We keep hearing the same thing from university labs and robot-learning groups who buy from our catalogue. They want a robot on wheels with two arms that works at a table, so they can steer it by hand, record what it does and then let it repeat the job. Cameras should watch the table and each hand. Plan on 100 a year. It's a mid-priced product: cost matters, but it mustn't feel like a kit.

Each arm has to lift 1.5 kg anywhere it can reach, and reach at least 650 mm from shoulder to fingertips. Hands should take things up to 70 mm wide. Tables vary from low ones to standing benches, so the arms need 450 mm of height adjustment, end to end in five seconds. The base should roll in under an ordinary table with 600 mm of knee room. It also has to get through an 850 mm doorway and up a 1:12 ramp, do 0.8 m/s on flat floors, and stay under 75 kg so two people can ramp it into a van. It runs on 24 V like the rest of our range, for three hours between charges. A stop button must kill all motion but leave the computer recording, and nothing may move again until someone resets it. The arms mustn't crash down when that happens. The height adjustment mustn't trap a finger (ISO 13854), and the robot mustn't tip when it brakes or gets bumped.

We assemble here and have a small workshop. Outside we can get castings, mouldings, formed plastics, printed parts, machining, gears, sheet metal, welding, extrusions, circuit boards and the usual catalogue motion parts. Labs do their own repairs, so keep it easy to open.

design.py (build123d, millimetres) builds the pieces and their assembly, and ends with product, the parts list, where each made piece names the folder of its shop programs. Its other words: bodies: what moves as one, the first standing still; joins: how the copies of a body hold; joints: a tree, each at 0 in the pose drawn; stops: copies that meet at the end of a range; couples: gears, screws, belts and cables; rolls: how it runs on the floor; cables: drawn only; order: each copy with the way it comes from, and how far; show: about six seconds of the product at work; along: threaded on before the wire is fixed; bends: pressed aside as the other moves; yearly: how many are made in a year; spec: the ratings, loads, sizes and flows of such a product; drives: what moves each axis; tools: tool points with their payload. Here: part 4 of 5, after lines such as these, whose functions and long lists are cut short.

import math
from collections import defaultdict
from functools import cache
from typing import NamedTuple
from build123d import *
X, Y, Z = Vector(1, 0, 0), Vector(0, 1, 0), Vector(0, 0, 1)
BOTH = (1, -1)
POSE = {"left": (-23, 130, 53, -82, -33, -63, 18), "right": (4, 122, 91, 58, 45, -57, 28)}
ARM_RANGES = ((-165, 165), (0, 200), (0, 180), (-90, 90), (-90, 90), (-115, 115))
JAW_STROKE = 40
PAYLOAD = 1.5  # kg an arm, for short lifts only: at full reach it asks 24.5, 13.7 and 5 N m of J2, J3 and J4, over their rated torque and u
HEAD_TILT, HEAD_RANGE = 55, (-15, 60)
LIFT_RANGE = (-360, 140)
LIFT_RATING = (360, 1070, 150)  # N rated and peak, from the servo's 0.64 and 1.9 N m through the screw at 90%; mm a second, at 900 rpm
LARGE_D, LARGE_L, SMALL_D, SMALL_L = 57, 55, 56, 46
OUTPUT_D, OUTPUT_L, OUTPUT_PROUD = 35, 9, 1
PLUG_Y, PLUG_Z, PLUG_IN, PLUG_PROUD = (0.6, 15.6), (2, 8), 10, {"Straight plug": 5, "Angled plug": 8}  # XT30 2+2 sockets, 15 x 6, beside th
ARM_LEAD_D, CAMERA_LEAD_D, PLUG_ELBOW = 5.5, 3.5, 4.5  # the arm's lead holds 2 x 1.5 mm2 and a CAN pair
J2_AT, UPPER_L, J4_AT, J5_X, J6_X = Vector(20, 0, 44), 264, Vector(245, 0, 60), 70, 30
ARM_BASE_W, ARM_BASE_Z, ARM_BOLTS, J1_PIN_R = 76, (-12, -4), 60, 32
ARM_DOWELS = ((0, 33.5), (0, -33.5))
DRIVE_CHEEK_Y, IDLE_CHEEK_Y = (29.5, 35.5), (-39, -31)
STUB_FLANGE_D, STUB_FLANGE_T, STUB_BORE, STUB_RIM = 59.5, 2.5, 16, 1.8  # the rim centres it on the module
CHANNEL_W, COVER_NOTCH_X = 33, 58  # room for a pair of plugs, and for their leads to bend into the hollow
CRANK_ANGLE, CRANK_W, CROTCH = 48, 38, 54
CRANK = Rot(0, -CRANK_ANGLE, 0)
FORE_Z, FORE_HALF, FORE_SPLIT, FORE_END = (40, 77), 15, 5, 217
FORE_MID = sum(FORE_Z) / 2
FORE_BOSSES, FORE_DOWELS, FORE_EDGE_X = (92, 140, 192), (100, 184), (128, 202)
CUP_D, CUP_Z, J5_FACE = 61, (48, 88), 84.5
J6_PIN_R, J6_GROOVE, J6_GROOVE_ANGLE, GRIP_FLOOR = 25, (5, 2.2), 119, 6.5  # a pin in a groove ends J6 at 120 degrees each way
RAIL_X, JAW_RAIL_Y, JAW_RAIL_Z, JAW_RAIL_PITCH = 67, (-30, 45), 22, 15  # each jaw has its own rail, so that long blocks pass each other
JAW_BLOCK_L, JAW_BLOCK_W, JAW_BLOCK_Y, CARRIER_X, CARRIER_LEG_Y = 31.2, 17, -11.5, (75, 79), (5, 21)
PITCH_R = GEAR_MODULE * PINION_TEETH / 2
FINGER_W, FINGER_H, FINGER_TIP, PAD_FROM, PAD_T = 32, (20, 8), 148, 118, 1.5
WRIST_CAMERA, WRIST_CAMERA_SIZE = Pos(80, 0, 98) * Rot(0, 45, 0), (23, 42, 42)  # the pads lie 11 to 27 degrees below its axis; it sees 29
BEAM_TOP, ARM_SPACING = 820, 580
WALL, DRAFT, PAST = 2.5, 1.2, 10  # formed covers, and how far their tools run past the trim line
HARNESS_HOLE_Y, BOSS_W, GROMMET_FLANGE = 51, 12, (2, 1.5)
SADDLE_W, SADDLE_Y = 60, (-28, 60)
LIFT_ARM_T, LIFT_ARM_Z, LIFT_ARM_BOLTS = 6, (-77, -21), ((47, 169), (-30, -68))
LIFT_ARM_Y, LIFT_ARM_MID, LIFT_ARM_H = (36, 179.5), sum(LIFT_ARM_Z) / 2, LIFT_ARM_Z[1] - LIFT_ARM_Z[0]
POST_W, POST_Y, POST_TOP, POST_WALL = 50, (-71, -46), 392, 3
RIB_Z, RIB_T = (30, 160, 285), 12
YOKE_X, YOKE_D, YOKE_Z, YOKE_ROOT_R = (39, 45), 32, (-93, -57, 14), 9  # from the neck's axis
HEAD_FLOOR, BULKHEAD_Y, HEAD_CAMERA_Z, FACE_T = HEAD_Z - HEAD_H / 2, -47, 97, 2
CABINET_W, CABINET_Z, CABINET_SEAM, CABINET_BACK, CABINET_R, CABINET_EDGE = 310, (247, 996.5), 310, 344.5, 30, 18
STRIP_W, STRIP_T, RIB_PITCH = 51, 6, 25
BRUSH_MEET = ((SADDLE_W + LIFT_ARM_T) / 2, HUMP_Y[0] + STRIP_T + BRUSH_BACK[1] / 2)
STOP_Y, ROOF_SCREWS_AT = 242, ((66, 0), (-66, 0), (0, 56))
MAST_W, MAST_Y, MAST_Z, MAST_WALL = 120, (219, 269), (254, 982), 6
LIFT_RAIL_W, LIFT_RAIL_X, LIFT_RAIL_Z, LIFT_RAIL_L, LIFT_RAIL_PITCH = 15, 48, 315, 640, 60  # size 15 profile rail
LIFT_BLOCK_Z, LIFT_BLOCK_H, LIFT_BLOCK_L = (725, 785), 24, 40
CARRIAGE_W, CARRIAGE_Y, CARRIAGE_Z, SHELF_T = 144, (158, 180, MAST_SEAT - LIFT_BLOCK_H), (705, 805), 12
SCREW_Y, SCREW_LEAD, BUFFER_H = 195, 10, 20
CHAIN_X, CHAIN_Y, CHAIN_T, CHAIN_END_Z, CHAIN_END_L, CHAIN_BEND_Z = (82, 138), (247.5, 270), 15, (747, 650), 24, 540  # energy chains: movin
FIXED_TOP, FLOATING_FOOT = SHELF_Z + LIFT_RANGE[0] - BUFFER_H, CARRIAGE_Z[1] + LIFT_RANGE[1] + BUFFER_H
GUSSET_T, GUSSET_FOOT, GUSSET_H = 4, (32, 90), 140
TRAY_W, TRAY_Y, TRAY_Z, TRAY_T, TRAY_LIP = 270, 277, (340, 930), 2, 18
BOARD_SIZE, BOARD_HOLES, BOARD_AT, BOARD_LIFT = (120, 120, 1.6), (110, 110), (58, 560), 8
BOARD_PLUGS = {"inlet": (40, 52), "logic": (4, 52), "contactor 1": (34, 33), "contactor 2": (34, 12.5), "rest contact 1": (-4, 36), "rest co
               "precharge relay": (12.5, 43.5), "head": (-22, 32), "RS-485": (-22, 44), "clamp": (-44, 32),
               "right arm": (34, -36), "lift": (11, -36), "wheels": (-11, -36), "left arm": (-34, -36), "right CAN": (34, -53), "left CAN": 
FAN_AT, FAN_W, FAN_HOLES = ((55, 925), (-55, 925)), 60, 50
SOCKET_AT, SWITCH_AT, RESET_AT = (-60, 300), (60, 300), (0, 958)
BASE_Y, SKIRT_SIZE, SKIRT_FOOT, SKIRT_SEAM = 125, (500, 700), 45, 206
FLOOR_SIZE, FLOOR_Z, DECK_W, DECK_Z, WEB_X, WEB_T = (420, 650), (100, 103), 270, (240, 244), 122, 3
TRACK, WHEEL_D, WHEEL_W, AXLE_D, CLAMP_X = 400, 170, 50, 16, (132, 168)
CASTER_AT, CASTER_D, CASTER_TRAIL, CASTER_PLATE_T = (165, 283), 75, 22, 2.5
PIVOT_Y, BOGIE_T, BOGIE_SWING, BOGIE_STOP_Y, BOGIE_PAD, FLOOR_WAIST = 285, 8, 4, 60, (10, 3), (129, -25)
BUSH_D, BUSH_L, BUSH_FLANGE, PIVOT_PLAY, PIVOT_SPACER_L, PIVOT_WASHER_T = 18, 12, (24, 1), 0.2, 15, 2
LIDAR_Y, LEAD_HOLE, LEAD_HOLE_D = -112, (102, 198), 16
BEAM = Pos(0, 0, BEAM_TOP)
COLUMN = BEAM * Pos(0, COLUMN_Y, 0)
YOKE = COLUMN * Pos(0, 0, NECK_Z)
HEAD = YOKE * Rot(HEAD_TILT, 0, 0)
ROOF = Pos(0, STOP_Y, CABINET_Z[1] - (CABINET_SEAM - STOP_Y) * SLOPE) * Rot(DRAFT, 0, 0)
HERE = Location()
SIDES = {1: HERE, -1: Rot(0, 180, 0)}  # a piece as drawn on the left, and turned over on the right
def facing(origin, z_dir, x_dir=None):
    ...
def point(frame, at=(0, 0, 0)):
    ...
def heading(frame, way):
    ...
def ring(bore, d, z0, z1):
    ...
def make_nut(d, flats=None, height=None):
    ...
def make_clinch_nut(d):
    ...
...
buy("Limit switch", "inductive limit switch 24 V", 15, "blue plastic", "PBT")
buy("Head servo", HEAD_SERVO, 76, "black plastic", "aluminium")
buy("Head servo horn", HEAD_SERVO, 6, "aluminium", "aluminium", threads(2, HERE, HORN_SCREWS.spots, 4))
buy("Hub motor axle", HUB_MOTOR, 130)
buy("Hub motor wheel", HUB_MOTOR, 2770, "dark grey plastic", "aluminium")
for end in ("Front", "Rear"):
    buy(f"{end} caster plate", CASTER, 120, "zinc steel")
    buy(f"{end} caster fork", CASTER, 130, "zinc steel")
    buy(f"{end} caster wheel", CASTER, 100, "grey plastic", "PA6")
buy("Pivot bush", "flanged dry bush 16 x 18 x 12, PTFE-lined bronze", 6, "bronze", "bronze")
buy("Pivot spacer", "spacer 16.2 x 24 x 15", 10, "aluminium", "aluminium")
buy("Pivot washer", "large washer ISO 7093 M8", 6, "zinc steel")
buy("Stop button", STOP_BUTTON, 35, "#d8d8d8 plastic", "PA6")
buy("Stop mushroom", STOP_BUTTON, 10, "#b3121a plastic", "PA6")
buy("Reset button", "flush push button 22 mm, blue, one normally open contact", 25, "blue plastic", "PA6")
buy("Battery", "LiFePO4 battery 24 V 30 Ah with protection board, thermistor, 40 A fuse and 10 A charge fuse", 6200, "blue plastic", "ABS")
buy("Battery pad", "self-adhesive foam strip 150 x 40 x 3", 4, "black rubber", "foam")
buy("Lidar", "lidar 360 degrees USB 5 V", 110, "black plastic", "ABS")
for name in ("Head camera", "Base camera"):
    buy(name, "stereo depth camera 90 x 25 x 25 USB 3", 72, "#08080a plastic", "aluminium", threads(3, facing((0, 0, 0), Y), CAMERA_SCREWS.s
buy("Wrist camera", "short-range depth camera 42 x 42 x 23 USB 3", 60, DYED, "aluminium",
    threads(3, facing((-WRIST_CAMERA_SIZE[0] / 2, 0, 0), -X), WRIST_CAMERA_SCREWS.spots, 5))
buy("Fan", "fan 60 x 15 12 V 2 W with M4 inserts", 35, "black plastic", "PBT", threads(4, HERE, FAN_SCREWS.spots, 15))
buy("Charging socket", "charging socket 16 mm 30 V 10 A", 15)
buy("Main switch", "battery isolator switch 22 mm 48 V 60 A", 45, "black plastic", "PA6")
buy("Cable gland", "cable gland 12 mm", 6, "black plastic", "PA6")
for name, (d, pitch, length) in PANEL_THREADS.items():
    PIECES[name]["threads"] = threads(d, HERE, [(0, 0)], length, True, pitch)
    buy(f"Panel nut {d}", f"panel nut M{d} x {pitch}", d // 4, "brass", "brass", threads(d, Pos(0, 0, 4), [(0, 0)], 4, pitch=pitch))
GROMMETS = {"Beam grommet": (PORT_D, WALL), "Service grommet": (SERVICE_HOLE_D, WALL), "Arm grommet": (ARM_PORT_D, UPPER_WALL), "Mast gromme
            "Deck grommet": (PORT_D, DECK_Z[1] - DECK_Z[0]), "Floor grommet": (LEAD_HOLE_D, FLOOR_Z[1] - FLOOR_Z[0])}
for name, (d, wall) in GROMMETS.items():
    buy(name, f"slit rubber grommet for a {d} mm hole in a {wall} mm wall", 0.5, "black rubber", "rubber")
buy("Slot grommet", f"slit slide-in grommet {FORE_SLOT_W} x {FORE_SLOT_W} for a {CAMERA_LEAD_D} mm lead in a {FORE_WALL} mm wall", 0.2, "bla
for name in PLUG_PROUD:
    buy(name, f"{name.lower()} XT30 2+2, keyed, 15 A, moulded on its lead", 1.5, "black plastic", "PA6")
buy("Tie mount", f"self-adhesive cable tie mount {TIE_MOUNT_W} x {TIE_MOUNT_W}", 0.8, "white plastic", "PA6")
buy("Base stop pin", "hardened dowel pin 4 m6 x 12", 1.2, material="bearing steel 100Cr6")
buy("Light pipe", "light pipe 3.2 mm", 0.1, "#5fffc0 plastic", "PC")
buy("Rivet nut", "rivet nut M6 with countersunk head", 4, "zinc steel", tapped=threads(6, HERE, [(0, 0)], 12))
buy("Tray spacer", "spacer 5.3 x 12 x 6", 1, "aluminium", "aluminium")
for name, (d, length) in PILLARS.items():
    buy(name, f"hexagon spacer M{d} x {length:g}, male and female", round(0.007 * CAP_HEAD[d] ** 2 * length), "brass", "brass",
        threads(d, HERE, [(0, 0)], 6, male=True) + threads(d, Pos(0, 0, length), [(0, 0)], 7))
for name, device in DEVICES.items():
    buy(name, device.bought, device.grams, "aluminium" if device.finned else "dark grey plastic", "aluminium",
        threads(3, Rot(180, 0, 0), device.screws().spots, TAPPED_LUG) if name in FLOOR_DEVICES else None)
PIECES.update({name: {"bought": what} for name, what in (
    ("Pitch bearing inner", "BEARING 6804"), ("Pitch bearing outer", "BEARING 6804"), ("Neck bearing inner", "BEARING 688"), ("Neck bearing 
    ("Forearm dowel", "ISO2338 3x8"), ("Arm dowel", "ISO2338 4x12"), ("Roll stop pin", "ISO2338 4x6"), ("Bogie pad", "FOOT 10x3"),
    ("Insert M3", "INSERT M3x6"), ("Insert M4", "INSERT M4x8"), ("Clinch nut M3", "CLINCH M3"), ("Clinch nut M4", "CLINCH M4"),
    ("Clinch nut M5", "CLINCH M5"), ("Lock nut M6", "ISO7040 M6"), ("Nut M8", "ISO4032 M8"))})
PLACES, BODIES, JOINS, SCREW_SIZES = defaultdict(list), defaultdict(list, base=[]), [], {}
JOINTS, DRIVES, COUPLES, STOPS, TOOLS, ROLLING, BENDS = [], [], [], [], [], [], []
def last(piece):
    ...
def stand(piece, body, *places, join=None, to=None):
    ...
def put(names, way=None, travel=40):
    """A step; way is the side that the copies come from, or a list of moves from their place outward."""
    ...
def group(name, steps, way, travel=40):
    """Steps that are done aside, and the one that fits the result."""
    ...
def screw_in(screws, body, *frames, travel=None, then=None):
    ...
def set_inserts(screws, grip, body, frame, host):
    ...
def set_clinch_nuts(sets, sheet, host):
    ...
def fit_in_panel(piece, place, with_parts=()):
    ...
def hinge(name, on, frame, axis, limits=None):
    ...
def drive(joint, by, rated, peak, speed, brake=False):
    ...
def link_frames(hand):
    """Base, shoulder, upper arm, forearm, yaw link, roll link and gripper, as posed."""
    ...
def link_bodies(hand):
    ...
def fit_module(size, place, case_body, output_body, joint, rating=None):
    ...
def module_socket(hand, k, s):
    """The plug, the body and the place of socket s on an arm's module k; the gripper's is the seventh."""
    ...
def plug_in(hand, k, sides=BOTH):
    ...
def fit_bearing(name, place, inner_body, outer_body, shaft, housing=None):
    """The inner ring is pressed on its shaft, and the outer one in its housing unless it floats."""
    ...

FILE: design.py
def fit_pitch_bearing(stub, place, inner_body, outer_body):
    bearing = fit_bearing("Pitch", place * Pos(0, 0, STUB_SHOULDER), inner_body, outer_body, stub)
    snap_ring = stand("Snap ring", inner_body, place * Pos(0, 0, STUB_GROOVE[0]))
    JOINS.append([*snap_ring, stub, "snap"])
    return [put(bearing, heading(place, Z), 15), put(snap_ring, heading(place, Z), 10)]


def build_gripper(hand, frame, body):
    out, spindle, gap = heading(frame, X), f"{hand} gripper", POSE[hand][6] / 2
    mm_per_degree = math.radians(PITCH_R)
    output = frame * Rot(-gap / mm_per_degree, 0, 0) * GRIP_MODULE
    jaws = {f"{hand} jaw {k + 1}": frame * turn * Pos(0, gap, 0) for k, turn in enumerate(JAW_SIDES)}
    hinge(spindle, body, output, -Z, (-gap / mm_per_degree, (JAW_STROKE - gap) / mm_per_degree))
    steps = group(f"{hand} hand", [
        put(fit_module("Small", (frame * GRIP_MODULE, output), body, spindle, spindle, "Gripper")),
        put(stand("Pinion hub", spindle, output), out), screw_in(PINION_HUB_SCREWS, spindle, output),
        put(stand("Pinion", spindle, output * Pos(0, 0, PINION_SEAT), join="glue", to="Pinion hub"), out),
        put(stand("Gripper body", body, frame), out), screw_in(GRIP_CASE_SCREWS, body, frame)], out, 60)
    racks = {jaw: stand("Rack", jaw, place)[0] for jaw, place in jaws.items()}
    steps += [screw_in(GRIP_BODY_SCREWS, body, frame), put(list(racks.values()), out)]
    for turn, (jaw, place) in zip(JAW_SIDES, jaws.items()):
        steps += [put(stand("Jaw rail", body, frame * turn) + stand("Jaw block", jaw, place), out), screw_in(JAW_RAIL_SCREWS, body, frame * turn)]
    for jaw, place in jaws.items():
        steps += [put(stand("Jaw carrier", jaw, place), out), screw_in(JAW_BLOCK_SCREWS, jaw, place), screw_in(RACK_SCREWS, jaw, place)]
        steps += group(f"{jaw} finger", [put(stand("Finger", jaw, place)), put(stand("Finger pad", jaw, place, join="glue", to="Finger"), heading(place, -Y), 10)], out, 40)
        steps += [screw_in(FINGER_SCREWS, jaw, place, travel=75)]
        JOINTS.append({"name": jaw, "type": "slide", "on": body, "moves": jaw, "at": point(place, (RAIL_X + 3, JAW_BLOCK_Y, JAW_RAIL_Z)), "axis": heading(place, Y), "range": (-gap, JAW_STROKE - gap)})
        COUPLES.append({"follows": jaw, "drive": spindle, "ratio": mm_per_degree, "between": [racks[jaw], last("Pinion")]})
        STOPS.append({"joint": jaw, "at": JAW_STROKE - gap, "between": [racks[jaw], last("Gripper body")]})
    TOOLS.append({"on": last("Gripper body"), "at": point(frame, (PAD_FROM + 10, 0, 0)), "payload_kg": PAYLOAD})
    return steps


def build_arm_base(hand):
    (base, shoulder, *_), (beam, b1, *_) = link_frames(hand), link_bodies(hand)
    return [*group(f"{hand} arm base", [
        put(stand("Arm base", beam, base)),
        put(stand("Base stop pin", beam, base * Pos(J1_PIN_R, 0, ARM_BASE_Z[0]), join="press", to="Arm base"), Z),
        put(fit_module("Large", (base * J1_MODULE, shoulder * J1_MODULE), beam, b1, b1), -Z), screw_in(J1_CASE_SCREWS, beam, base)], Z, 80),
        screw_in(ARM_SCREWS, beam, base), plug_in(hand, 1)]


def build_arm(hand):
    _, shoulder, upper, fore, yaw, roll, grip = link_frames(hand)
    _, b1, b2, b3, b4, b5, b6 = bodies = link_bodies(hand)
    pivots = (shoulder * J1_MODULE, upper, fore, yaw, roll * Pos(0, 0, J5_FACE), grip)
    for k, (pivot, axis) in enumerate(zip(pivots, (Z, Y, -Y, Y, Z, X))):
        hinge(bodies[k + 1], bodies[k], pivot, axis, [end - POSE[hand][k] for end in ARM_RANGES[k]])
    left = heading(shoulder, Y)
    stubs = [upper * m * Pos(0, 0, STUB_RIM - LARGE_L) * Rot(180, 0, 0) for m in (J2_MODULE, J3_MODULE)]
    stub_names = stand("Stub axle", b2, *stubs)
    return [
        put(stand("Shoulder disc", b1, shoulder), Z), screw_in(J1_OUTPUT_SCREWS, b1, shoulder),
        *group(f"{hand} shoulder cheek", [
            put(stand("Shoulder drive cheek", b1, shoulder)),
            put(stand("Arm dowel", b1, *(shoulder * DRIVE_CHEEK_SCREWS.frame * Pos(x, y, -12) for x, y in CHEEK_DOWELS), join="press", to="Shoulder drive cheek"), left)], left),
        screw_in(DRIVE_CHEEK_SCREWS, b1, shoulder),
        *group(f"{hand} upper arm", [
            put(stand("Upper arm", b2, upper)),
            put(stand("Light pipe", b2, *(upper * p for p in UPPER_LAMPS), join="glue", to="Upper arm"), heading(upper, -Z)),
            put(fit_module("Large", (upper * J2_MODULE, shoulder * J2_OUTPUT), b2, b1, b2), -left, 70),
            put(fit_module("Large", (upper * J3_MODULE, fore * J3_OUTPUT), b2, b3, b3), -left, 70),
            *(screw_in(screws, b2, upper) for screws in PITCH_CASE_SCREWS),
            put(stub_names, -left), screw_in(STUB_SCREWS, b2, *stubs),
            *fit_pitch_bearing(stub_names[0], stubs[0], b2, b1), *fit_pitch_bearing(stub_names[1], stubs[1], b2, b3), plug_in(hand, 2), plug_in(hand, 3),
            put(stand("Tie mount", b2, upper * TIE_MOUNT, join="glue", to="Upper arm"), heading(upper, Z), 10),
            *(put(stand("Arm grommet", b2, upper * p), heading(upper * p, Z), 10) for p in UPPER_PORTS),
            put(stand("Upper arm cover", b2, upper), -left), screw_in(UPPER_COVER_SCREWS, b2, upper)], -left, 80),
        screw_in(J2_OUTPUT_SCREWS, b1, shoulder, travel=25, then=Z * 200),
        put(stand("Shoulder cap", b1, shoulder * facing(J2_AT + Y * DRIVE_CHEEK_Y[1], Y), join="glue", to="Shoulder drive cheek"), left),  # adhesive tape, peeled off to reach the screws
        put(stand("Shoulder idle cheek", b1, shoulder), -left, 30), screw_in(IDLE_CHEEK_SCREWS, b1, shoulder),
        *group(f"{hand} forearm", [
            put(stand("Forearm drive cheek", b3, fore)),
            put(stand("Forearm dowel", b3, *(fore * facing((x, FORE_SPLIT - 4, FORE_MID), Y) for x in FORE_DOWELS), join="press", to="Forearm drive cheek"), -left),
            put(fit_module("Small", (fore * J4_MODULE, yaw * J4_OUTPUT), b3, b4, b4), -left), screw_in(J4_CASE_SCREWS, b3, fore)], left, 60),
        screw_in(J3_OUTPUT_SCREWS, b3, fore),
        put(stand("Forearm cover", b3, fore, join="glue", to="Forearm drive cheek"), left),  # adhesive tape, peeled off to reach the screws
        *group(f"{hand} forearm side", [
            put(stand("Forearm idle cheek", b3, fore)), put(stand("Arm grommet", b3, fore * FORE_PORT), -left, 10),
            put(stand("Slot grommet", b3, *(fore * p for p in FORE_SLOTS)), left, 10)], -left, 50),
        screw_in(FORE_SCREWS, b3, fore),
        *group(f"{hand} wrist", [
            put(stand("Roll socket", b5, roll)),
            put(fit_module("Small", (roll * J5_MODULE, yaw * J5_OUTPUT), b5, b4, b5), heading(roll, Z)), screw_in(J5_CASE_SCREWS, b5, roll),
            *group(f"{hand} roll plate", [
                put(stand("Roll plate", b5, roll)),
                put(stand("Roll stop pin", b5, roll * facing((J6_X - OUTPUT_PROUD, 0, J6_PIN_R), X), join="press", to="Roll plate"), heading(roll, X), 10)], heading(roll, X)),
            screw_in(ROLL_PLATE_SCREWS, b5, roll),
            put(fit_module("Small", (roll * J6_MODULE, grip * J6_OUTPUT), b5, b6, b6), heading(roll, -X), 70), screw_in(J6_CASE_SCREWS, b5, roll),
            put(stand("Yaw cup", b4, yaw), heading(yaw, Z), 50), screw_in(J5_OUTPUT_SCREWS, b4, yaw),
            put(stand("Yaw bracket", b4, yaw), heading(yaw, -X)), screw_in(CUP_SCREWS, b4, yaw),
            put(stand("Gripper cup", b6, grip), heading(grip, X)), screw_in(J6_OUTPUT_SCREWS, b6, grip)], left, 70),
        screw_in(J4_OUTPUT_SCREWS, b4, yaw), put(stand("Tie saddle", b4, yaw), left, 10), screw_in(TIE_SADDLE_SCREWS, b4, yaw),
        *build_gripper(hand, grip, b6), *(plug_in(hand, k) for k in (4, 5, 6)), plug_in(hand, 7, [-1]),
        *group(f"{hand} camera", [
            put(stand("Camera bracket", b6, grip)),
            put(stand("Wrist camera", b6, grip * WRIST_CAMERA), heading(grip * WRIST_CAMERA, X)), screw_in(WRIST_CAMERA_SCREWS, b6, grip)], heading(grip, Z), 30),
        screw_in(BRACKET_SCREWS, b6, grip)]


def fit_devices(devices):
    return [step for name, device in devices.items() for step in (put(stand(name, "base", *device.places), heading(device.places[0], Z), 20), screw_in(device.screws(), "base", *device.places))]


def fit_caster(end, hand, place, body, screws):
    swivel, roller, name = f"{end} {hand} swivel".lower(), f"{end} {hand} caster".lower(), f"{end} caster"
    hinge(swivel, body, place * Pos(0, 0, -13), Z)
    hinge(roller, swivel, place * Pos(CASTER_AXLE), X)
    names = stand(f"{name} plate", body, place) + stand(f"{name} fork", swivel, place) + stand(f"{name} wheel", roller, place * facing(CASTER_AXLE, X))
    ROLLING.append([roller, names[-1]])
    return [put(names, -Z, 20), screw_in(screws, body, place),
            put(stand("Lock nut M6", body, *(place * facing((x, y, -CASTER_PLATE_T), -Z) for x, y in screws.spots)), -Z, 15)]


def build_bogie(hand, turn):
    bogie, wheel, place, pivot = f"{hand} bogie", f"{hand} wheel", WHEELS[hand], PIVOTS[hand]
    out, centre, end = heading(place, X), place * Pos(TRACK / 2, 0, 0), pivot * SHAFT_ENDS[0]
    hinge(bogie, "base", Pos(point(pivot, (sum(CLAMP_X) / 2, 0, 0))), X, (-BOGIE_SWING, BOGIE_SWING))
    JOINTS[-1]["holds_by"] = "load"  # the floor sets it
    hinge(wheel, bogie, Pos(centre.position), X)
    steps = [put(stand("Pivot block", bogie, pivot)),
             *(put(stand("Pivot bush", bogie, pivot * facing((x, 0, 0), X * -s), join="press", to="Pivot block"), out * -s, 20) for x, s in zip(CLAMP_X, BOTH)),
             put(stand("Bogie", bogie, BOGIE_MID * turn), Z), screw_in(CLAMP_SCREWS, bogie, pivot),
             put(stand("Wheel clamp", bogie, place), -Z, 20), screw_in(CLAMP_SCREWS, bogie, place),
             put(drive(wheel, stand("Hub motor axle", bogie, place) + stand("Hub motor wheel", wheel, centre * Rot(0, 90, 0)), 6, 15, 675, True), out, 80),
             screw_in(AXLE_SCREWS, bogie, place), *fit_caster("Rear", hand, REAR_CASTERS[hand], bogie, REAR_CASTER_SCREWS)]
    ROLLING.append([wheel, last("Hub motor wheel")])
    stops = [f"Bogie stop-{k}" for k, p in enumerate(PLACES["Bogie stop"], 1) if heading(p, X).dot(out) > 0]
    pads = stand("Bogie pad", bogie, *(Pos(out.X * (CLAMP_X[0] + 8), PIVOT_Y + s * BOGIE_STOP_Y, FLOOR_Z[0] + BOGIE_T) * Rot(180, 0, 0) for s in BOTH), join="glue", to="Bogie")
    steps += [put(pads, Z, 10)]
    STOPS.extend({"joint": bogie, "at": s * BOGIE_SWING, "between": [pad, stop]} for s, pad, stop in zip(BOTH, pads, stops))
    return [put(stand("Pivot spacer", "base", pivot * facing((PIVOT_X[0], 0, 0), -X)), out, 60), *group(bogie, steps, out, 100),
            put(stand("Pivot washer", "base", end), out, 20), screw_in(SHAFT_END_SCREWS, "base", end)]


def fit_base_camera(end):
    place = BASE_CAMERAS[end]
    out = heading(place, -Y)
    return [*group(f"{end} camera", [
        put(stand("Camera stand", "base", place)), set_inserts(STAND_SCREWS, DECK_Z[1] - DECK_Z[0], "base", place, "Camera stand"),
        put(stand("Base camera", "base", place), out), screw_in(CAMERA_SCREWS, "base", place)], out, 60), screw_in(STAND_SCREWS, "base", place)]


def build_base():
    steps = [put(stand("Chassis floor", "base", HERE))]
    for s in BOTH:
        steps += [put(stand("Chassis web", "base", Pos(s * WEB_X, BASE_Y, 0), join="weld", to="Chassis floor"), Z),
                  put(stand("Bogie stop", "base", *(Pos(0, PIVOT_Y + end * BOGIE_STOP_Y, 0) * Rot(0, 0, 90 - 90 * s) for end in BOTH), join="weld", to="Chassis web"), X * s)]
    JOINS.extend(["Chassis deck-1", f"Chassis web-{k}", "weld"] for k in (1, 2))  # MIG stitch welds
    steps += [put(stand("Chassis deck", "base", HERE), Z),
              put(stand("Nut M8", "base", *(g * p * Rot(180, 0, 0) for g in GUSSETS for p in FOOT_SCREWS.places(GUSSET_T + MAST_Z[0] - DECK_Z[0])),
                        join="weld", to="Chassis deck"), [Z * -15, Y * 200]),
              put(stand("Deck grommet", "base", Pos(0, LIDAR_Y, DECK_Z[1])), Z, 10),
              put(stand("Floor grommet", "base", *(Pos(s * LEAD_HOLE[0], LEAD_HOLE[1], FLOOR_Z[1]) for s in BOTH)), -Z, 10),
              set_clinch_nuts(FLOOR_NUTS, FLOOR_Z[1] - FLOOR_Z[0], "Chassis floor"), *fit_devices(FLOOR_DEVICES),
              put(stand("Wheel clamp", "base", *HANGERS), -Z, 20), screw_in(HANGER_SCREWS, "base", *HANGERS),
              put(stand("Bogie shaft", "base", PIVOT), X, 300), screw_in(SHAFT_SCREWS, "base", *HANGERS)]
    for hand, turn in zip(WHEELS, SIDES.values()):
        steps += build_bogie(hand, turn) + fit_caster("Front", hand, FRONT_CASTERS[hand], "base", CASTER_SCREWS)
    return steps + [*fit_base_camera("rear"), put(stand("Rear skirt", "base", HERE), Y, 300), screw_in(REAR_SKIRT_SCREWS, "base")]


def build_battery():
    """It slides in from the front, under the standing cabinet; only the lidar, the front skirt and the front camera come off to change it."""
    return [
        *group("battery", [
            put(stand("Battery tray", "base", BATTERY)), put(stand("Battery", "base", BATTERY), Z),
            *group("strap", [put(stand("Battery strap", "base", BATTERY)), put(stand("Battery pad", "base", BATTERY, join="glue", to="Battery strap"), -Z, 140)], Z, 140)], -Y, 360),
        screw_in(STRAP_SCREWS, "base", BATTERY), *fit_base_camera("front"),
        put(stand("Front skirt", "base", HERE), -Y, 450), screw_in(FRONT_SKIRT_SCREWS, "base"),
        put(stand("Lidar", "base", LIDAR), Z), screw_in(LIDAR_SCREWS, "base", LIDAR)]

def build_lift():
    screw = "lift screw"
    JOINTS.append({"name": "lift", "type": "slide", "on": "base", "moves": "lift", "at": (0, SCREW_Y, sum(CARRIAGE_Z) / 2), "axis": Z, "range": LIFT_RANGE})
    hinge(screw, "base", FIXED_PLACE, -Z)
    COUPLES.append({"follows": screw, "drive": "lift", "ratio": 360 / SCREW_LEAD, "between": ["Ball screw-1", "Ball nut-1"], "unit": True})
    STOPS.extend({"joint": "lift", "at": end, "between": pair} for end, pair in zip(LIFT_RANGE, (["Nut shelf-1", "Buffer-1"], ["Carriage-1", "Buffer-3"])))
    JOINS.append(["Coupling-1", "Ball screw-1", "clamp"])
    steps = [put(stand("Mast", "base", HERE)), put(stand("Mast grommet", "base", facing((0, MAST_Y[1], STOP_LEAD_Z), Y)), Y, 10)]
    for rail in LIFT_RAILS:
        steps += [put(stand("Lift rail", "base", rail) + stand("Lift block", "lift", *(rail * Pos(0, 0, z - LIFT_RAIL_Z) for z in LIFT_BLOCK_Z)), -Y)]
    steps += [screw_in(LIFT_RAIL_SCREWS, "base", *LIFT_RAILS)]
    for place in GUSSETS:
        steps += [put(stand("Mast gusset", "base", place), heading(place, X)), screw_in(GUSSET_SCREWS, "base", place)]
    steps += [
        put(stand("Limit switch", "base", *LIMIT_SWITCHES), X), screw_in(LIMIT_SCREWS, "base", *LIMIT_SWITCHES),
        *group("lift screw", [
            put(stand("Ball screw", screw, SCREW_AXIS) + stand("Ball nut", "lift", NUT_PLACE)),
            put(stand("Nut shelf", "lift", HERE), Z, 300), screw_in(NUT_SCREWS, "lift", NUT_PLACE),
            put(stand("Fixed support", "base", FIXED_PLACE) + stand("Fixed support race", screw, FIXED_PLACE), -Z, 60),
            put(stand("Bearing lock nut", screw, SCREW_AXIS * Pos(0, 0, FIXED_TOP - 32)), -Z),
            put(stand("Floating support", "base", FLOATING_PLACE) + stand("Floating support race", screw, FLOATING_PLACE, join="press", to="Ball screw"), Z),
            put(stand("Screw key", screw, SCREW_AXIS, join="press", to="Ball screw"), -X, 10)], -Y, 60),
        screw_in(FIXED_SCREWS, "base", FIXED_PLACE), screw_in(FLOATING_SCREWS, "base", FLOATING_PLACE),
        put(stand("Buffer", "base", *(Pos(s * 25.3, SCREW_Y + 10, FIXED_TOP) for s in BOTH), join="glue", to="Fixed support"), Z),
        put(stand("Buffer", "base", *(facing((s * 24, SCREW_Y - 3, FLOATING_FOOT), -Z) for s in BOTH), join="glue", to="Floating support"), -Z),
        put(stand("Carriage", "lift", HERE), -Y, 50), screw_in(CARRIAGE_SCREWS, "lift"), screw_in(SHELF_SCREWS, "lift", travel=40, then=Y * -100),
        put(stand("Switch flag", "lift", HERE), X), screw_in(FLAG_SCREWS, "lift")]
    for s, turn in SIDES.items():
        place = BEAM * Pos(s * SADDLE_W / 2, 0, LIFT_ARM_MID) * turn
        steps += [put(stand("Lift arm", "lift", place), X * s, 10), screw_in(lift_arm_screws(s, LIFT_ARM_BOLTS[0][1]), "lift", BEAM),
                  put(stand("Duct lid", "lift", place, join="glue", to="Lift arm"), X * s, 10)]  # taped on over the leads
    return steps


def build_chain_ends(s):
    steps = []
    for piece, body, place, end, screws in (("Chain arm", "lift", CHAIN_ARMS[s], MOVING_END, CHAIN_ARM_SCREWS), ("Chain anchor", "base", CHAIN_ANCHORS[s], FIXED_END, ANCHOR_SCREWS)):
        inner = [put(stand(piece, body, place)), set_inserts(CHAIN_SCREWS, CHAIN_FLOOR, body, place * end, piece),
                 put(stand("Chain end", body, place * end), heading(place * end, Z)), screw_in(CHAIN_SCREWS, body, place * end)]
        if screws is ANCHOR_SCREWS:
            inner += [set_inserts(screws, TRAY_T, body, place, piece)]
        steps += [*group(last(piece).lower(), inner, X * s, 80), screw_in(screws, body, place)]
    return steps


def build_slot_cover():
    """Four screws free it with the beam in place; ball nut, screw and rails are then greased through the slot."""
    brushes = stand("Slot brush", "base", *(Pos(0, BRUSH_MEET[1], 0) * Rot(0, 0, turn) for turn in (0, 180)))
    for k, (inner, outer) in enumerate(zip(brushes, (last("Left side brush"), last("Right side brush"))), 1):
        BENDS.extend(([inner, f"Lift arm-{k}"], [outer, f"Lift arm-{k}"], [outer, f"Duct lid-{k}"]))
    JOINS.extend([brush, "Strip backer-1", "glue"] for brush in brushes)
    return [*group("slot cover", [put(stand("Ribbed strip", "base", HERE)), put(stand("Strip backer", "base", HERE, join="glue", to="Ribbed strip"), Y),
                                  *(put([brush], X * s) for brush, s in zip(brushes, BOTH))], [Y * -21.5, Z * 470]),
            screw_in(STRIP_SCREWS, "base", *STRIP_SEATS)]


def build_cabinet():
    return [
        *group("lift drive", [
            put(drive("lift", stand("Lift servo", "base", SERVO_PLACE) + stand("Lift servo shaft", "lift screw", SERVO_PLACE), *LIFT_RATING, True)),
            put(stand("Coupling", "lift screw", SERVO_PLACE, join="clamp", to="Lift servo shaft"), Z), screw_in(COUPLING_SCREWS[0], "lift screw", SERVO_PLACE),
            put(stand("Servo spacer", "base", SERVO_PLACE), Z, 60), put(stand("Mast foot", "base", HERE), Z),
            screw_in(LIFT_SERVO_SCREWS, "base", SERVO_PLACE)], Z, 160),
        *group("mast", build_lift(), Z, 40), screw_in(FOOT_SCREWS, "base", *GUSSETS), screw_in(COUPLING_SCREWS[1], "lift screw", SERVO_PLACE),
        *group("nose", [put(stand("Nose block", "base", HERE)), set_inserts(HUMP_SCREWS, WALL, "base", HERE, "Nose block")], -Y, 40), screw_in(NOSE_BLOCK_SCREWS, "base"),
        *group("roof", [put(stand("Roof block", "base", HERE)), set_inserts(ROOF_SCREWS, WALL, "base", HERE, "Roof block"),
                        set_inserts(ROOF_BLOCK_SCREWS, MAST_WALL, "base", HERE, "Roof block")], Z, 40), screw_in(ROOF_BLOCK_SCREWS, "base"),
        *group("electrics", [
            put(stand("Electronics tray", "base", HERE)), set_clinch_nuts(TRAY_NUTS, TRAY_T, "Electronics tray"), *fit_devices(TRAY_DEVICES),
            put(stand("Board pillar", "base", *BOARD_SCREWS.places(BOARD_LIFT + BOARD_SIZE[2])), Y),
            put(stand("Distribution board", "base", on_tray(*BOARD_AT) * Pos(0, 0, BOARD_LIFT)), Y), screw_in(BOARD_SCREWS, "base"),
            put(stand("Back pillar", "base", *BACK_SCREWS.places(WALL + BACK_PILLAR)), Y),
            put(stand("Tray spacer", "base", *TRAY_SCREWS.places(TRAY_Y - MAST_Y[1])), -Y)], Y, 60),
        screw_in(TRAY_SCREWS, "base"), *build_chain_ends(1), *build_chain_ends(-1),
        *group("cabinet front", [
            put(stand("Cabinet front shell", "base", HERE)),
            *(step for k, place in enumerate(STRIP_SEATS, 1) for step in group(f"strip seat {k}", [
                put(stand("Strip seat", "base", place, join="glue", to="Cabinet front shell")), set_inserts(STRIP_SCREWS, STRIP_T, "base", place, "Strip seat")], Y, 230)),
            *(put(stand(f"{hand} side brush", "base", HERE, join="glue", to="Cabinet front shell"), Y, 230) for hand in ("Left", "Right")),
            *fit_in_panel("Cable gland", GLAND), *fit_in_panel("Stop button", ROOF, ["Stop mushroom"])], [Z * 55, Y * -300]),
        screw_in(ROOF_SCREWS, "base"), screw_in(HUMP_SCREWS, "base"), *build_slot_cover(),
        *group("cabinet back", [
            put(stand("Cabinet rear shell", "base", HERE)), put(stand("Fan", "base", *FANS), -Y), screw_in(FAN_SCREWS, "base", *FANS),
            *fit_in_panel("Charging socket", facing((SOCKET_AT[0], CABINET_BACK, SOCKET_AT[1]), Y)),
            *fit_in_panel("Reset button", facing((RESET_AT[0], CABINET_BACK, RESET_AT[1]), Y)),
            *fit_in_panel("Main switch", facing((SWITCH_AT[0], CABINET_BACK, SWITCH_AT[1]), Y))], Y, 80),
        screw_in(BACK_SCREWS, "base")]


def build_beam_frame():
    steps = [put(stand("Beam spine", "lift", BEAM))]
    steps += [put(stand("Rivet nut", "lift", *(BEAM * p for p in screws.places(grip)), join="crimp", to="Beam spine"), heading(screws.frame, Z), 15) for screws, grip in SPINE_NUTS]
    for place in (BEAM * p for p in SEATS.values()):
        steps += [put(stand("Arm seat", "lift", place), Z), screw_in(SEAT_SCREWS, "lift", place),
                  put(stand("Arm dowel", "lift", *(place * Pos(y, x, ARM_BASE_Z[0] - 7) for x, y in ARM_DOWELS), join="press", to="Arm seat"), Z)]
    steps += [put(stand("Beam saddle", "lift", BEAM), Z, 80), screw_in(SADDLE_TOP_SCREWS, "lift", BEAM), screw_in(SADDLE_REAR_SCREWS, "lift", BEAM),
              put(stand("Column post", "lift", BEAM), -Y), screw_in(POST_SCREWS, "lift", BEAM),
              put(stand("Rivet nut", "lift", *(YOKE * p for p in YOKE_SCREWS.places(10)), join="crimp", to="Column post"), Y, 15),
              put(stand("Undertray pillar", "lift", *(BEAM * p for p in UNDERTRAY_SCREWS.places(WALL + UNDERTRAY_PILLAR))), -Z)]
    return [*group("beam frame", steps, -Y, 60), *(screw_in(lift_arm_screws(s, LIFT_ARM_BOLTS[0][0]), "lift", BEAM) for s in BOTH)]


def build_beam_covers():
    steps, bosses = [], [BEAM * seat_place * p * Rot(180, 0, 0) for seat_place in SEATS.values() for p in BEAM_SHELL_SCREWS.places(10)]
    for name, s in (("Beam front shell", 0), ("Beam left shell", 1), ("Beam right shell", -1)):
        mine = [p for p in bosses if (p.position.Y > 0 and p.position.X * s > 0 if s else p.position.Y < 0)]
        feet = [BEAM * Pos(s * 16, SADDLE_Y[1] - 10, ARM_BASE_Z[0])] if s else []  # a rear shell's inner end stands on the saddle
        inner = [put(stand(name, "lift", BEAM)), put(stand("Shell boss", "lift", *mine, *feet, join="glue", to=name), -Z, 90)]
        inserts = stand("Insert M3", "lift", *(p * Rot(180, 0, 0) for p in mine))
        JOINS.extend([insert, boss, "press"] for insert, boss in zip(inserts, inner[-1]["put"]))  # melted in
        inner += [put(inserts, -Z, 10)]
        if s:
            inner += [put(stand("Beam grommet", "lift", BEAM * Pos(s * ARM_SPACING / 2, HARNESS_HOLE_Y, 0)), Z, 10)]
        if s > 0:
            inner += [put(stand("Service grommet", "lift", BEAM * SERVICE_PORT), Y, 10)]
        steps += group(name.lower(), inner, [Y * 20, X * s * 380] if s else -Y, 100)
    return steps + [screw_in(BEAM_SHELL_SCREWS, "lift", *(BEAM * p for p in SEATS.values()), travel=90),
                    put(stand("Beam undertray", "lift", BEAM), -Z), screw_in(UNDERTRAY_SCREWS, "lift", BEAM)]


def build_column():
    tilt, steps = "head tilt", []
    hinge(tilt, "lift", YOKE, X, [end - HEAD_TILT for end in HEAD_RANGE])
    ribs = [COLUMN * Pos(0, 0, z) for z in RIB_Z]
    for k, place in enumerate(ribs, 1):
        steps += group(f"rib {k}", [put(stand("Column rib", "lift", place)), set_inserts(COLUMN_SCREWS, WALL, "lift", place, "Column rib")], Z, POST_TOP)
        JOINS.append(["Column front shell-1", last("Column rib"), "glue"])
    return steps + [
        *(screw_in(rib_screws(s), "lift", *ribs) for s in BOTH),
        *group("neck", [
            put(stand("Neck yoke", "lift", YOKE)), put(stand("Neck", tilt, HEAD), Z, 100),
            *group("head servo", [
                put(drive(tilt, stand("Head servo", "lift", YOKE) + stand("Head servo horn", tilt, HEAD * HORN), 2, 2.5, 30)),
                put(stand("Neck axle", tilt, HEAD * HORN), -X), screw_in(HORN_SCREWS, tilt, HEAD * HORN)], X, 100),
            screw_in(SERVO_SCREWS, "lift", YOKE), screw_in(NECK_SCREWS, tilt, HEAD, travel=60),
            put(fit_bearing("Neck", YOKE * facing((-YOKE_X[1], 0, 0), X), tilt, "lift", "Neck axle-1", "Neck yoke"), -X)], Z, 60),
        screw_in(YOKE_SCREWS, "lift", YOKE),
        put(stand("Column front shell", "lift", COLUMN), -Y, 160),
        put(stand("Column rear shell", "lift", COLUMN * Rot(0, 0, 180)), Y, 60), screw_in(COLUMN_SCREWS, "lift", *ribs),
        *group("head", [
            put(stand("Head shell", tilt, HEAD)), set_inserts(TONGUE_SCREWS, 7, tilt, HEAD, "Head shell"), set_inserts(HEAD_CAP_SCREWS, 4, tilt, HEAD, "Head shell"),
            put(stand("Head camera", tilt, HEAD * HEAD_CAMERA), heading(HEAD, -Y)), screw_in(HEAD_CAMERA_SCREWS, tilt, HEAD),
            put(stand("Head face", tilt, HEAD, join="glue", to="Head shell"), heading(HEAD, -Y))], heading(HEAD, -Y), 50),
        screw_in(TONGUE_SCREWS, tilt, HEAD), put(stand("Head cap", tilt, HEAD), heading(HEAD, Y)), screw_in(HEAD_CAP_SCREWS, tilt, HEAD)]


ORDER = [*build_base(), *build_cabinet(), *build_battery(), *build_beam_frame(), *build_arm_base("left"), *build_arm_base("right"),
         *build_beam_covers(), *build_column(), *build_arm("left"), *build_arm("right")]
for name in ("Countersunk screw M3x8", "Button screw M2.5x6", "Button screw M3x8"):
    PIECES[name]["finish"] = "stainless steel"


# ================================================================ cables
def run(body, frame, *points):
    """Points of a cable on one body; three more numbers give its direction there."""
    return [(body, point(frame, p[:3]), heading(frame, p[3:]) if p[3:] else None) for p in points]


def fixed(*points):
    return run("base", HERE, *points)


def bent(d, *runs):
    """Straight legs from point to point, with a bend of three diameters' radius at each corner."""
    way = [p for r in runs for p in r]
    legs = [(b[1] - a[1]).normalized() for a, b in zip(way, way[1:])]
    points = [(*way[0][:2], legs[0])]
    for (body, at, _), before, after in zip(way[1:], legs, legs[1:]):
        back = 3 * d * (after - before).length / (after + before).length
        points += [(body, at - before * back, before), (body, at + after * back, after)]
    points.append((*way[-1][:2], legs[-1]))
    return points[:1] + [b for a, b in zip(points, points[1:]) if (b[1] - a[1]).length > 1]


def cable(d, *runs):
    way = [p for r in runs for p in r]
    through = []
    for k, (body, at, direction) in enumerate(way):
        legs = [(b[1] - a[1]).normalized() for a, b in zip(way[max(k - 1, 0):k + 2], way[max(k - 1, 0) + 1:k + 2])]
        through.append([body, at, (direction or sum(legs, Vector())).normalized()])
    return {"d": d, "finish": "black rubber", "through": through}


def plug(hand, k, s, out=True):
    """The end of a lead at its plug on a joint module."""
    name, body, place = module_socket(hand, k, s)
    way = 1 if out else -1
    return run(body, place, (PLUG_PROUD[name], 0, 0, way, 0, 0) if name == "Straight plug" else (PLUG_ELBOW, s * (PLUG_Y[1] - PLUG_Y[0]) / 2, 0, 0, s * way, 0))


def shoulder_loop(hand, y):
    (base, shoulder, upper, *_), (beam, b1, b2, *_) = link_frames(hand), link_bodies(hand)
    sway = -0.8 * POSE[hand][0]
    return [*run(beam, base, (-67, y, 16, -1, 0, 0), (-94, y, 43, 0, 0.1, 1)), *run(b1, shoulder, (-62, y - sway, 72, 0.7, sway / 36, 0.6)), *run(b2, upper, (22, y, 54, 1, 0.2, -0.8))]


# From the tie saddle's eye to J5's plug the lead is 235 long on both arms; J5 draws it out to 190 at the far end of its range
WRIST_LOOP = {"left": ((5, 65, -28, 0.4, 0.8, -1), (31, 78, -47, 1, 0.1, 0), (66, 67, -14, 0.5, -0.4, 1), (99, 36, 26, 0.8, -1, 0.8)),
              "right": ((-4, 112, 23, 0.7, 1, -1), (14, 115, 3, 1, -0.6, -0.8), (36, 68, 10, 0.4, -1, 0.9))}
# From the upper arm's port to the forearm's fork it is 190 long; the stretched elbow draws it out to 160
CROOK_LOOP = {"left": ((193, 35, -60, 0.3, 1, -0.2), (216, 56, -51, 0.9, 0, 0.6)), "right": ((202, 29, -62, 0.7, 1, -0.6), (232, 46, -63, 1, 0.1, 0.4))}


def arm_cables(hand, inner):
    """Power and CAN from module to module, and the spiral wrap on the loops at shoulder, elbow and wrist."""
    base, _, upper, fore, yaw, roll, _ = link_frames(hand)
    beam, _, b2, b3, b4, b5, _ = link_bodies(hand)
    (entry, leave), port, hole, d = PORT_X, FORE_PORT.position, -HARNESS_HOLE_Y, ARM_LEAD_D
    elbow = run(b2, upper, *CROOK_LOOP[hand]) + run(b3, fore * CRANK, (31, 13, -15, 0.4, -1, 0.8))
    wrist = run(b3, fore * Pos(J4_AT), (0, 41, 0, 1, 0.7, 0.5)) + run(b4, yaw, *WRIST_LOOP[hand])
    return [
        cable(d, plug(hand, 1, -inner), run(beam, base, (hole - 0.5, 5 * inner, -40, 0, 0, 1), (hole, -2, -1, 0, 0, 1)), shoulder_loop(hand, -2),
              run(b2, upper, (56, 3, 30, 1, 0, 0), (75, 0, 31, 1, -0.1, -0.1), (entry - 1, -2, 21, 0.5, 0, -1),
                  (entry - 13, -11, -5, -1, -0.5, -0.3), (COVER_NOTCH_X, -17.5, -7, -1, -0.3, 0)), plug(hand, 2, 1, False)),
        cable(d, plug(hand, 2, -1), run(b2, upper, *((x, -17.5, 5.3, 1, 0, 0) for x in (COVER_NOTCH_X, UPPER_L - COVER_NOTCH_X))), plug(hand, 3, 1, False)),
        cable(d, plug(hand, 3, -1), run(b2, upper, (211, -16, -4, -0.7, 0.7, 0), (leave, -1, -21, -0.1, 0.3, -1)), elbow,
              run(b3, fore * CRANK, (CROTCH + 1, -2, 0, 1, 0.1, 0), (CROTCH + 10, -2, 0, 1, 0, 0)),
              run(b3, fore, (95, -5, 69.5, 1, 0, 0), (136, 2, 69.5, 1, 0, 0), (*(port + Y), 0.8, -1, -0.3), (179, -22, 55, 0.7, 0, -0.1)), plug(hand, 4, -1, False)),
        cable(d, plug(hand, 4, 1), run(b3, fore, (189, -26, 58, -0.7, -0.3, -1), (182, -22, 36, 0, 0.7, -1), (224, 32, 42, 1, 0.6, 0.9)), wrist, plug(hand, 5, 1, False)),
        cable(d, plug(hand, 5, -1), run(b5, roll, (26, -37, 31, -0.5, -0.5, -1), (-3, -37, -21, -0.6, 0.5, -0.9)), plug(hand, 6, -1, False)),
        # folded under the wrist, 160 long: J6 draws it out to about 130 at the far end of its range
        cable(d, plug(hand, 6, 1), run(b5, roll, (-11, 22, -31, 0, 1, 0.3), (6, 38, -24, 1, 0, 0), (23, 22, -31, 0, -1, -0.4),
                                       (8, -10, -38, 0, -1, 0), (25, -27, -37, 1, 0, 0), (42, -10, -38, 0, 1, 0)), plug(hand, 7, -1, False)),
        cable(9.5, shoulder_loop(hand, 0)), cable(7, elbow), cable(7, wrist)]


# From the upper arm's port to the forearm's slot the camera's lead is 280 long on both arms; the folded elbow draws it out to 225
ELBOW_RISE = {"left": (248, -2, 37, 1, 0, 0), "right": (210, -25, 62, 0.2, -0.8, 1)}
ELBOW_LOOP = {"left": ((-53, 7, 17, -0.2, 0.1, 1), (-8, -1, 102, 0.9, 0, -0.1)), "right": ((-90, -41, -16, 0.3, 0, 1), (-21, 2, 50, 1, 0.5, 0.8))}
# From the forearm, past roll link and gripper, to the camera it is 400 long
CAMERA_LOOP = {"left": ((194, -65, 97, -0.1, -1, -0.3), (231, -127, 95, 0.9, -0.2, 0.7), (65, -44, 20, 0, 0.9, 0.3), (49, -33, 31, 0.5, -0.3, 1)),
               "right": ((263, -8, 88, 1, -0.8, -0.6), (273, -51, 15, 0.4, -0.1, -1), (17, -40, 20, 1, 0.6, 0.6), (29, -39, 58, 0.8, -0.2, 1))}


def wrist_camera_run(hand):
    """The wrist camera's lead, from the beam's top to the camera."""
    _, _, upper, fore, _, roll, grip = link_frames(hand)
    _, _, b2, b3, _, b5, b6 = link_bodies(hand)
    entry, leave = PORT_X
    near, far = (place.position for place in FORE_SLOTS)
    *by_forearm, by_roll_link, by_gripper = CAMERA_LOOP[hand]
    return [*shoulder_loop(hand, 2.8), *run(b2, upper, (62, 4, 38, 1, 0, -0.3), (entry - 1, 3, 22, 0.8, 0, -1), (entry + 24, 6, 8, 1, 0, 0), (leave - 22, 4, 8, 1, 0, 0),
                                            (leave, 0, 22, 0.7, 0, 1), ELBOW_RISE[hand]),
            *run(b3, fore, *ELBOW_LOOP[hand], (*near, 1, 0, -0.8), (85, 8, 48, 1, 0, 0), (170, 4, 48, 1, 0, 0),
                 (190, 2, 48, 1, 0, 0.2), (*far, 0.1, 0, 1), *by_forearm),
            *run(b5, roll, by_roll_link), *run(b6, grip, by_gripper), *run(b6, grip * WRIST_CAMERA, (0, -22, 0, 0, 1, 0), (0, -16.5, 0, 0, 1, 0))]


def socket(name, k, copy=0):
    """A device's socket, and the corner where a lead turns after its plug."""
    device = DEVICES[name]
    x, y = (k - (device.sockets - 1) / 2) * (device.size[0] - 6) / device.sockets, -device.size[1] / 2
    return run("base", device.places[copy], (x, y + 5.5, 10), (x, y - device.room, 10))


def board_plug(name):
    return run("base", on_tray(*BOARD_AT), (*BOARD_PLUGS[name], BOARD_LIFT + BOARD_SIZE[2]))


def riser(x, z=200):
    """Up from the base, through deck and mast foot."""
    return fixed((x, RISER_Y, z), (x, RISER_Y, TRAY_Z[0] - 40))


def over_tray(d, layer, start, end, *via):
    """From one end out to the plane y = layer, across it by way of (x, z) points, and in to the other end."""
    a, b = start[-1][1], end[-1][1]
    return bent(d, start, fixed(*((x, layer, z) for x, z in ((a.X, a.Z), *via, (b.X, b.Z)))), end[::-1])


def patch(d, layer, start, end, *via):
    return cable(d, over_tray(d, layer, start, end, *via))

def lift_lead(s, lane, layer, start, in_beam, *rest):
    """From the tray through an energy chain, over the carriage, and along the lift arm's duct into the beam."""
    d, y, z, rise = ((ARM_LEAD_D, -5, 4.5, (51, 171)), (CAMERA_LEAD_D, 0.5, -1, (56.5, 174)), (CAMERA_LEAD_D, 5, -5, (52, 177)))[lane]
    (moving, still), y, z, duct = CHAIN_X, CHAIN_MID + y, BEAM_TOP + LIFT_ARM_MID + z, SADDLE_W / 2 + 2
    out, top = CHAIN_END_Z[1] + 45 + 8 * lane, CARRIAGE_Z[1] + 8 + 5 * lane
    corners = ((moving, y, CHAIN_END_Z[0]), (moving, y, top), (moving - 3, 215, top), (*rise, top), (*rise, z), (duct, 155 + 3 * lane, z), (duct, 43 - lane, z))
    return cable(d, over_tray(d, layer, start, fixed((s * still, y, CHAIN_BEND_Z), (s * still, y, out), (s * (still + 5), RISER_Y, out))),
                 fixed((s * moving, y, CHAIN_BEND_Z, 0, 0, 1)), bent(d, run("lift", HERE, *((s * x, *yz) for x, *yz in corners)), in_beam), *rest)


def energy_chain(s):
    """380 long, where the lift's lowest place asks 350; its links are drawn as one hose."""
    (moving, still), (high, low) = CHAIN_X, (z - CHAIN_END_L / 2 for z in CHAIN_END_Z)
    return cable(CHAIN_T, fixed((s * still, CHAIN_MID, low, 0, 0, -1), (s * still, CHAIN_MID, CHAIN_BEND_Z, 0, 0, -1), (s * moving, CHAIN_MID, CHAIN_BEND_Z, 0, 0, 1)),
                 run("lift", HERE, (s * moving, CHAIN_MID, high, 0, 0, 1)))


def arm_leads(hand, s, usb):
    feed, base = plug(hand, 1, s), link_frames(hand)[0]
    return [lift_lead(s, 0, 326, board_plug(f"{hand} arm"), run("lift", HERE, tuple(feed[0][1] + Y * 18)) + feed),
            lift_lead(s, 1, 314, socket("USB hub", usb), run("lift", base, (-HARNESS_HOLE_Y, 2.8, -36), (-HARNESS_HOLE_Y, 2.8, 0)), wrist_camera_run(hand)),
            energy_chain(s), *arm_cables(hand, s)]


def up_column(s):
    return run("lift", BEAM, (s * 58, 41, -54), (s * 58, 41, -8), (s * 58, -7, -8), (s * 10, -7, -8), (s * 10, -12, RIB_Z[0] - 10), (s * 10, -12, RIB_Z[2] + 10))


def base_camera_lead(end):
    return run("base", BASE_CAMERAS[end], (30.5, -8, 7.5), (30.5, -8, 44), (104, 24, 44))


# Rails
#   24 V battery (29.2 V on charge), 40 A fuse in the pack; plus through the main switch, and minus, 6 mm2 each -> board -> contactors 1 and 2 in series: the drive rail, 26 A steady
#   24 V ahead of the contactors -> 7.5 A fuse, 0.75 mm2: the logic rail, for both converters and the safety relay
#   19 V, converter 1, limited to 6 A: computer.  12 V, converter 2, limited to 3 A, 0.25 mm2: USB hub (cameras, lidar, inertial sensor), network switch, fans
# Drives, all on the drive rail
#   each arm: 15 A fuse, 1.5 mm2 throughout -> energy chain -> J1 -> J2 -> J3 -> J4 -> J5 -> J6 -> gripper; each module has its driver and encoders; its CAN adapter joins on the board
#   lift: 15 A fuse, 1.5 mm2 -> lift driver -> servo, brake and encoder in one hybrid lead; both limit switches go to the lift driver
#   wheels: 20 A fuse, 2.5 mm2 -> wheel driver, set to no more than 6 N m a wheel -> each hub motor, brake and encoder through its hollow axle
#   head: 3 A fuse, 0.25 mm2 -> energy chain -> servo; RS-485 from the computer joins on the board.  Brake clamp: 15 A fuse, 1.5 mm2
# Reset: after a stop, and when the main switch is turned on, the drive rail stays dead until the blue button is pressed and let go. The safety relay takes that only
#   while its feedback loop is closed: both contactors' mirror contacts and the precharge relay's guided rest contact, in series. Motion then needs a new command
# Start: contactor 1 and the precharge relay close, and charge the rail through 10 ohms and a 0.5 A time-lag fuse on the board; contactor 2 follows half a second later
# Stop: the button's two contacts -> safety relay, which tells the computer to halt, then drops both contactors and the precharge relay; the computer stays on.
#   With any one of the three welded, the rail is still cut. The brakes of lift and wheels close. The arms have none: 0.22 ohms across the rail lets their motors
#   brake them as they sink, by way of contactor 1's rest contact, and also by way of those of the precharge relay and contactor 2
# Each lead is tied down at both ends of every loop; the ties, and the plugs in cabinet and base, are not drawn
CABLES = [
    *arm_leads("left", 1, 0), *arm_leads("right", -1, 8),
    # head: servo and camera
    lift_lead(1, 2, 320, board_plug("head"), up_column(1),
              run("lift", YOKE, (40, 28, -80), (YOKE_X[1] + 23, 28, -33, 0, 0, 1), (YOKE_X[1] + 23, 15, -21, 0, -1, 0), (YOKE_X[1] + 23, 9.5, -21, 0, -1, 0))),
    lift_lead(-1, 2, 318, socket("USB hub", 7), up_column(-1), run("lift", YOKE, (-6, 28, -55, 0, 0, 1)),
              run("head tilt", HEAD, (0, 8, -32), (0, 15, 0, 0, 0, 1), (0, -28, 62, 0, 0, 1), (0, -28, 84, 0, 0, 1), (26, -30, 112),
                  (30.5, BULKHEAD_Y, 123, 0, -1, 0), (30.5, BULKHEAD_Y - 11, 112, 0, 0, -1), (30.5, BULKHEAD_Y - 11, HEAD_CAMERA_Z + 7.5, 0, 0, -1))),
    # bonding lead from a screw of the left arm's seat to one of the mast's foot, 700 long between grommet and gland, where the top of the lift asks 580;
    # its ring lugs are not drawn
    cable(5.5, run("lift", BEAM, (244, 26, -9, 0.2, 1, 0), (263, 43, -10, 1, 0.1, -0.1)), run("lift", BEAM * SERVICE_PORT, (0, 0, -1, 0, 0, 1)),
          run("lift", BEAM, (270, 162, -50, 0.1, 0.9, -1), (305, 182, -145, 0.5, -0.3, -1)),
          fixed((344, 93, 498, -0.4, -0.3, -1), (251, 100, 420, -1, 0.5, -0.3)), run("base", GLAND, (0, 0, 22, 0, 0, -1), (0, 0, -6, 0, 0, -1)),
          fixed((108, 238, 402, 0, 0, -1), (108, 238, 310, 0, 0, -1), (88, 214, 262, -1, -0.3, -0.5))),
    # supply
    cable(6, bent(6, fixed((14, 120.5, 197), (14, 150, 197), (52, 150, 197), (52, 250, 197)), riser(23),
                  fixed((SWITCH_AT[0], RISER_Y, SWITCH_AT[1]), (SWITCH_AT[0], CABINET_BACK - 36, SWITCH_AT[1])))),
    patch(6, 335, fixed((SWITCH_AT[0] - 5, CABINET_BACK - 36, SWITCH_AT[1] + 5), (SWITCH_AT[0] - 5, 288, SWITCH_AT[1] + 5), (26, 288, 335)), board_plug("inlet")),
    patch(6, 334, fixed((4, 120.5, 197), (4, 156, 197), (44, 156, 197), (44, 245, 197)) + riser(16), board_plug("inlet"), (10, 470)),
    cable(5, bent(5, fixed((-12, 120.5, 197), (-12, 150, 197), (-48, 150, 197), (-48, 250, 197)), riser(-29),
                  fixed((SOCKET_AT[0], RISER_Y, SOCKET_AT[1]), (SOCKET_AT[0], CABINET_BACK - 24, SOCKET_AT[1])))),
    *(patch(6, 333, board_plug(f"contactor {copy + 1}"), socket("Contactor", k, copy)) for copy in (0, 1) for k in (0, 1)),
    *(patch(5.5, 333, board_plug(f"rest contact {copy + 1}"), socket("Contactor", 2, copy)) for copy in (0, 1)),
    *(patch(4, 318, board_plug("logic"), socket("Converter", 0, copy)) for copy in (0, 1)),
    patch(4, 322, board_plug("logic"), socket("Safety relay", 0), (-16, 590), (-16, 474)),
    patch(4, 314, socket("Converter", 1), socket("Computer", 6)),
    patch(3, 322, socket("Converter", 1, 1), socket("USB hub", 1)),
    patch(3, 330, socket("Converter", 1, 1), socket("Network switch", 4), (8, 730), (8, 790)),
    *(cable(2.5, bent(2.5, socket("Converter", 1, 1), fixed((-87, 334, 553), (4, 334, 730), (4, 334, z - 20), (math.copysign(abs(x) - FAN_W / 2, x), 334, z - 20)))) for x, z in FAN_AT),
    patch(5.5, 333, board_plug("lift"), socket("Lift driver", 0)),
    patch(5.5, 333, board_plug("clamp"), socket("Brake clamp", 0)),
    patch(7, 334, board_plug("wheels"), socket("Wheel driver", 3) + fixed((54, 313, 160)) + riser(8)),
    # motors, brakes and encoders
    cable(7, bent(7, socket("Lift driver", 1), riser(0, 205)[::-1], fixed((0, 250, 168)), run("base", SERVO_PLACE, (0, 55, -90), (0, 24.5, -90)))),
    *(cable(6, bent(6, socket("Wheel driver", k), fixed((s * 60, 306, 124), (s * LEAD_HOLE[0], 256, 126), (s * LEAD_HOLE[0], LEAD_HOLE[1], 126), (s * LEAD_HOLE[0], LEAD_HOLE[1], 78)),
                    run(f"{hand} bogie", WHEELS[hand], (100, 0, 0), (CLAMP_X[1], 0, 0)))) for hand, s, k in (("left", 1, 2), ("right", -1, 1))),
    # stop circuit and sensors
    patch(4, 316, fixed((0, STOP_Y + 1, ROOF.position.Z - 44), (0, STOP_Y + 1, STOP_LEAD_Z)), socket("Safety relay", 1), (2, 740), (-22, 680), (-22, 470)),
    *(patch(3, 316, socket("Safety relay", 2 + copy), socket("Contactor", 3, copy), (-20, 424)) for copy in (0, 1)),
    patch(3, 326, fixed((RESET_AT[0], CABINET_BACK - 36, RESET_AT[1]), (RESET_AT[0], 292, RESET_AT[1]), (8, 292, 900)), socket("Safety relay", 5), (2, 740), (-22, 680), (-22, 480)),
    patch(4, 326, board_plug("precharge relay"), socket("Safety relay", 6), (-12, 580), (-12, 474)),
    patch(2.5, 312, socket("Safety relay", 4), socket("Computer", 5), (-120, 474), (-120, 700)),
    *(patch(3, 308, run("base", place, (15, 0, 5)) + fixed((65, y, place.position.Z), (70, y, 392), (70, y, 326)), socket("Lift driver", k), (-50, 326))
      for place, y, k in zip(LIMIT_SWITCHES, (262, 267), (2, 3))),
    *(patch(d, layer, below + fixed((side_x, 250, 215)) + riser(x, 215), socket("USB hub", k), (-8, 400), (-8, 660)) for d, layer, below, side_x, x, k in (
        (3.5, 310, fixed((0, LIDAR_Y, SKIRT_TOP + 4.5), (0, LIDAR_Y, 215), (-104, LIDAR_Y, 215)), -104, -15, 3),
        (3.5, 314, base_camera_lead("front"), 104, -7, 5),
        (3, 322, socket("Inertial sensor", 0) + fixed((-60, 213, 215)), -60, -19, 2))),
    patch(3.5, 318, base_camera_lead("rear") + riser(-11, 219), socket("USB hub", 6), (-8, 400), (-8, 660)),
    # data
    cable(3, bent(3, socket("Wheel driver", 0), fixed((-54, 313, 160)), riser(-23), socket("Lift driver", 4)[::-1])),
    patch(3, 318, socket("Lift driver", 5), socket("Network switch", 3), (-102, 380), (-124, 420), (-124, 650), (12, 745), (12, 790)),
    patch(3.5, 310, socket("Computer", 0), socket("Network switch", 2)),
    patch(3.5, 326, socket("Computer", 1), socket("USB hub", 4)),
    *(patch(3, 314 + 4 * k, socket("Computer", 2 + k), socket("CAN adapter", 1, k)) for k in (0, 1)),
    *(patch(2.5, 316, socket("CAN adapter", 0, k), board_plug(name)) for k, name in enumerate(("right CAN", "left CAN"))),
    patch(2.5, 322, socket("Computer", 4), board_plug("RS-485")),
]


def reach(hand, *angles):
    """Joint values that take an arm from its drawn pose to these angles and this opening."""
    *turns, opening = (a - b for a, b in zip(angles, POSE[hand]))
    return {**dict(zip(link_bodies(hand)[1:], turns)), f"{hand} gripper": opening / 2 / math.radians(PITCH_R)}


SHOW = [
    {"move": {"lift": 120, **reach("left", -5, 105, 85, 45, 0, 0, 80), **reach("right", 5, 105, 85, 45, 0, 0, 80)}, "seconds": 1.2},
    {"move": {"lift": -40, **reach("left", -22, 118, 92, 60, 0, 60, 80), **reach("right", 22, 118, 92, 60, 0, -60, 80)}, "seconds": 1.2},
    {"move": {**reach("left", -22, 118, 92, 60, 0, 60, 2), **reach("right", 22, 118, 92, 60, 0, -60, 2)}, "seconds": 0.8},
    {"move": {"lift": 120, "head tilt": -45, "roll": -200, **reach("left", 8, 80, 100, 20, -35, 0, 2), **reach("right", -8, 80, 100, 20, 35, 0, 2)}, "seconds": 1.6},
    {"move": {"lift": 0, "head tilt": 0, "roll": 0, **reach("left", *POSE["left"]), **reach("right", *POSE["right"])}, "seconds": 1.6},
]


def copies(name, piece):
    return [place * piece for place in PLACES[name]]


if __name__ == "__main__":
    assembly = Compound(children=[
        *copies("Chassis floor", make_chassis_floor()),  # Chassis floor
        *copies("Chassis web", make_chassis_web()),  # Chassis web
        *copies("Chassis deck", make_chassis_deck()),  # Chassis deck
        *copies("Nut M8", make_nut(8)),  # Nut M8
        *copies("Deck grommet", make_grommet(*GROMMETS["Deck grommet"])),  # Deck grommet
        *copies("Floor grommet", make_grommet(*GROMMETS["Floor grommet"])),  # Floor grommet
        *copies("Clinch nut M3", make_clinch_nut(3)),  # Clinch nut M3
        *copies("Clinch nut M5", make_clinch_nut(5)),  # Clinch nut M5
        *copies("Wheel driver", make_device("Wheel driver")),  # Wheel driver
        *copies("Inertial sensor", make_device("Inertial sensor")),  # Inertial sensor
        *copies("Wheel clamp", make_wheel_clamp()),  # Wheel clamp
        *copies("Bogie stop", make_bogie_stop()),  # Bogie stop
        *copies("Bogie shaft", make_bogie_shaft()),  # Bogie shaft
        *copies("Bogie", make_bogie()),  # Bogie
        *copies("Bogie pad", make_bogie_pad()),  # Bogie pad
        *copies("Pivot block", make_pivot_block()),  # Pivot block
        *copies("Pivot bush", make_pivot_bush()),  # Pivot bush
        *copies("Pivot spacer", ring(AXLE_D + 0.2, BUSH_FLANGE[0], 0, PIVOT_SPACER_L)),  # Pivot spacer
        *copies("Pivot washer", ring(8.4, BUSH_FLANGE[0], 0, PIVOT_WASHER_T)),  # Pivot washer
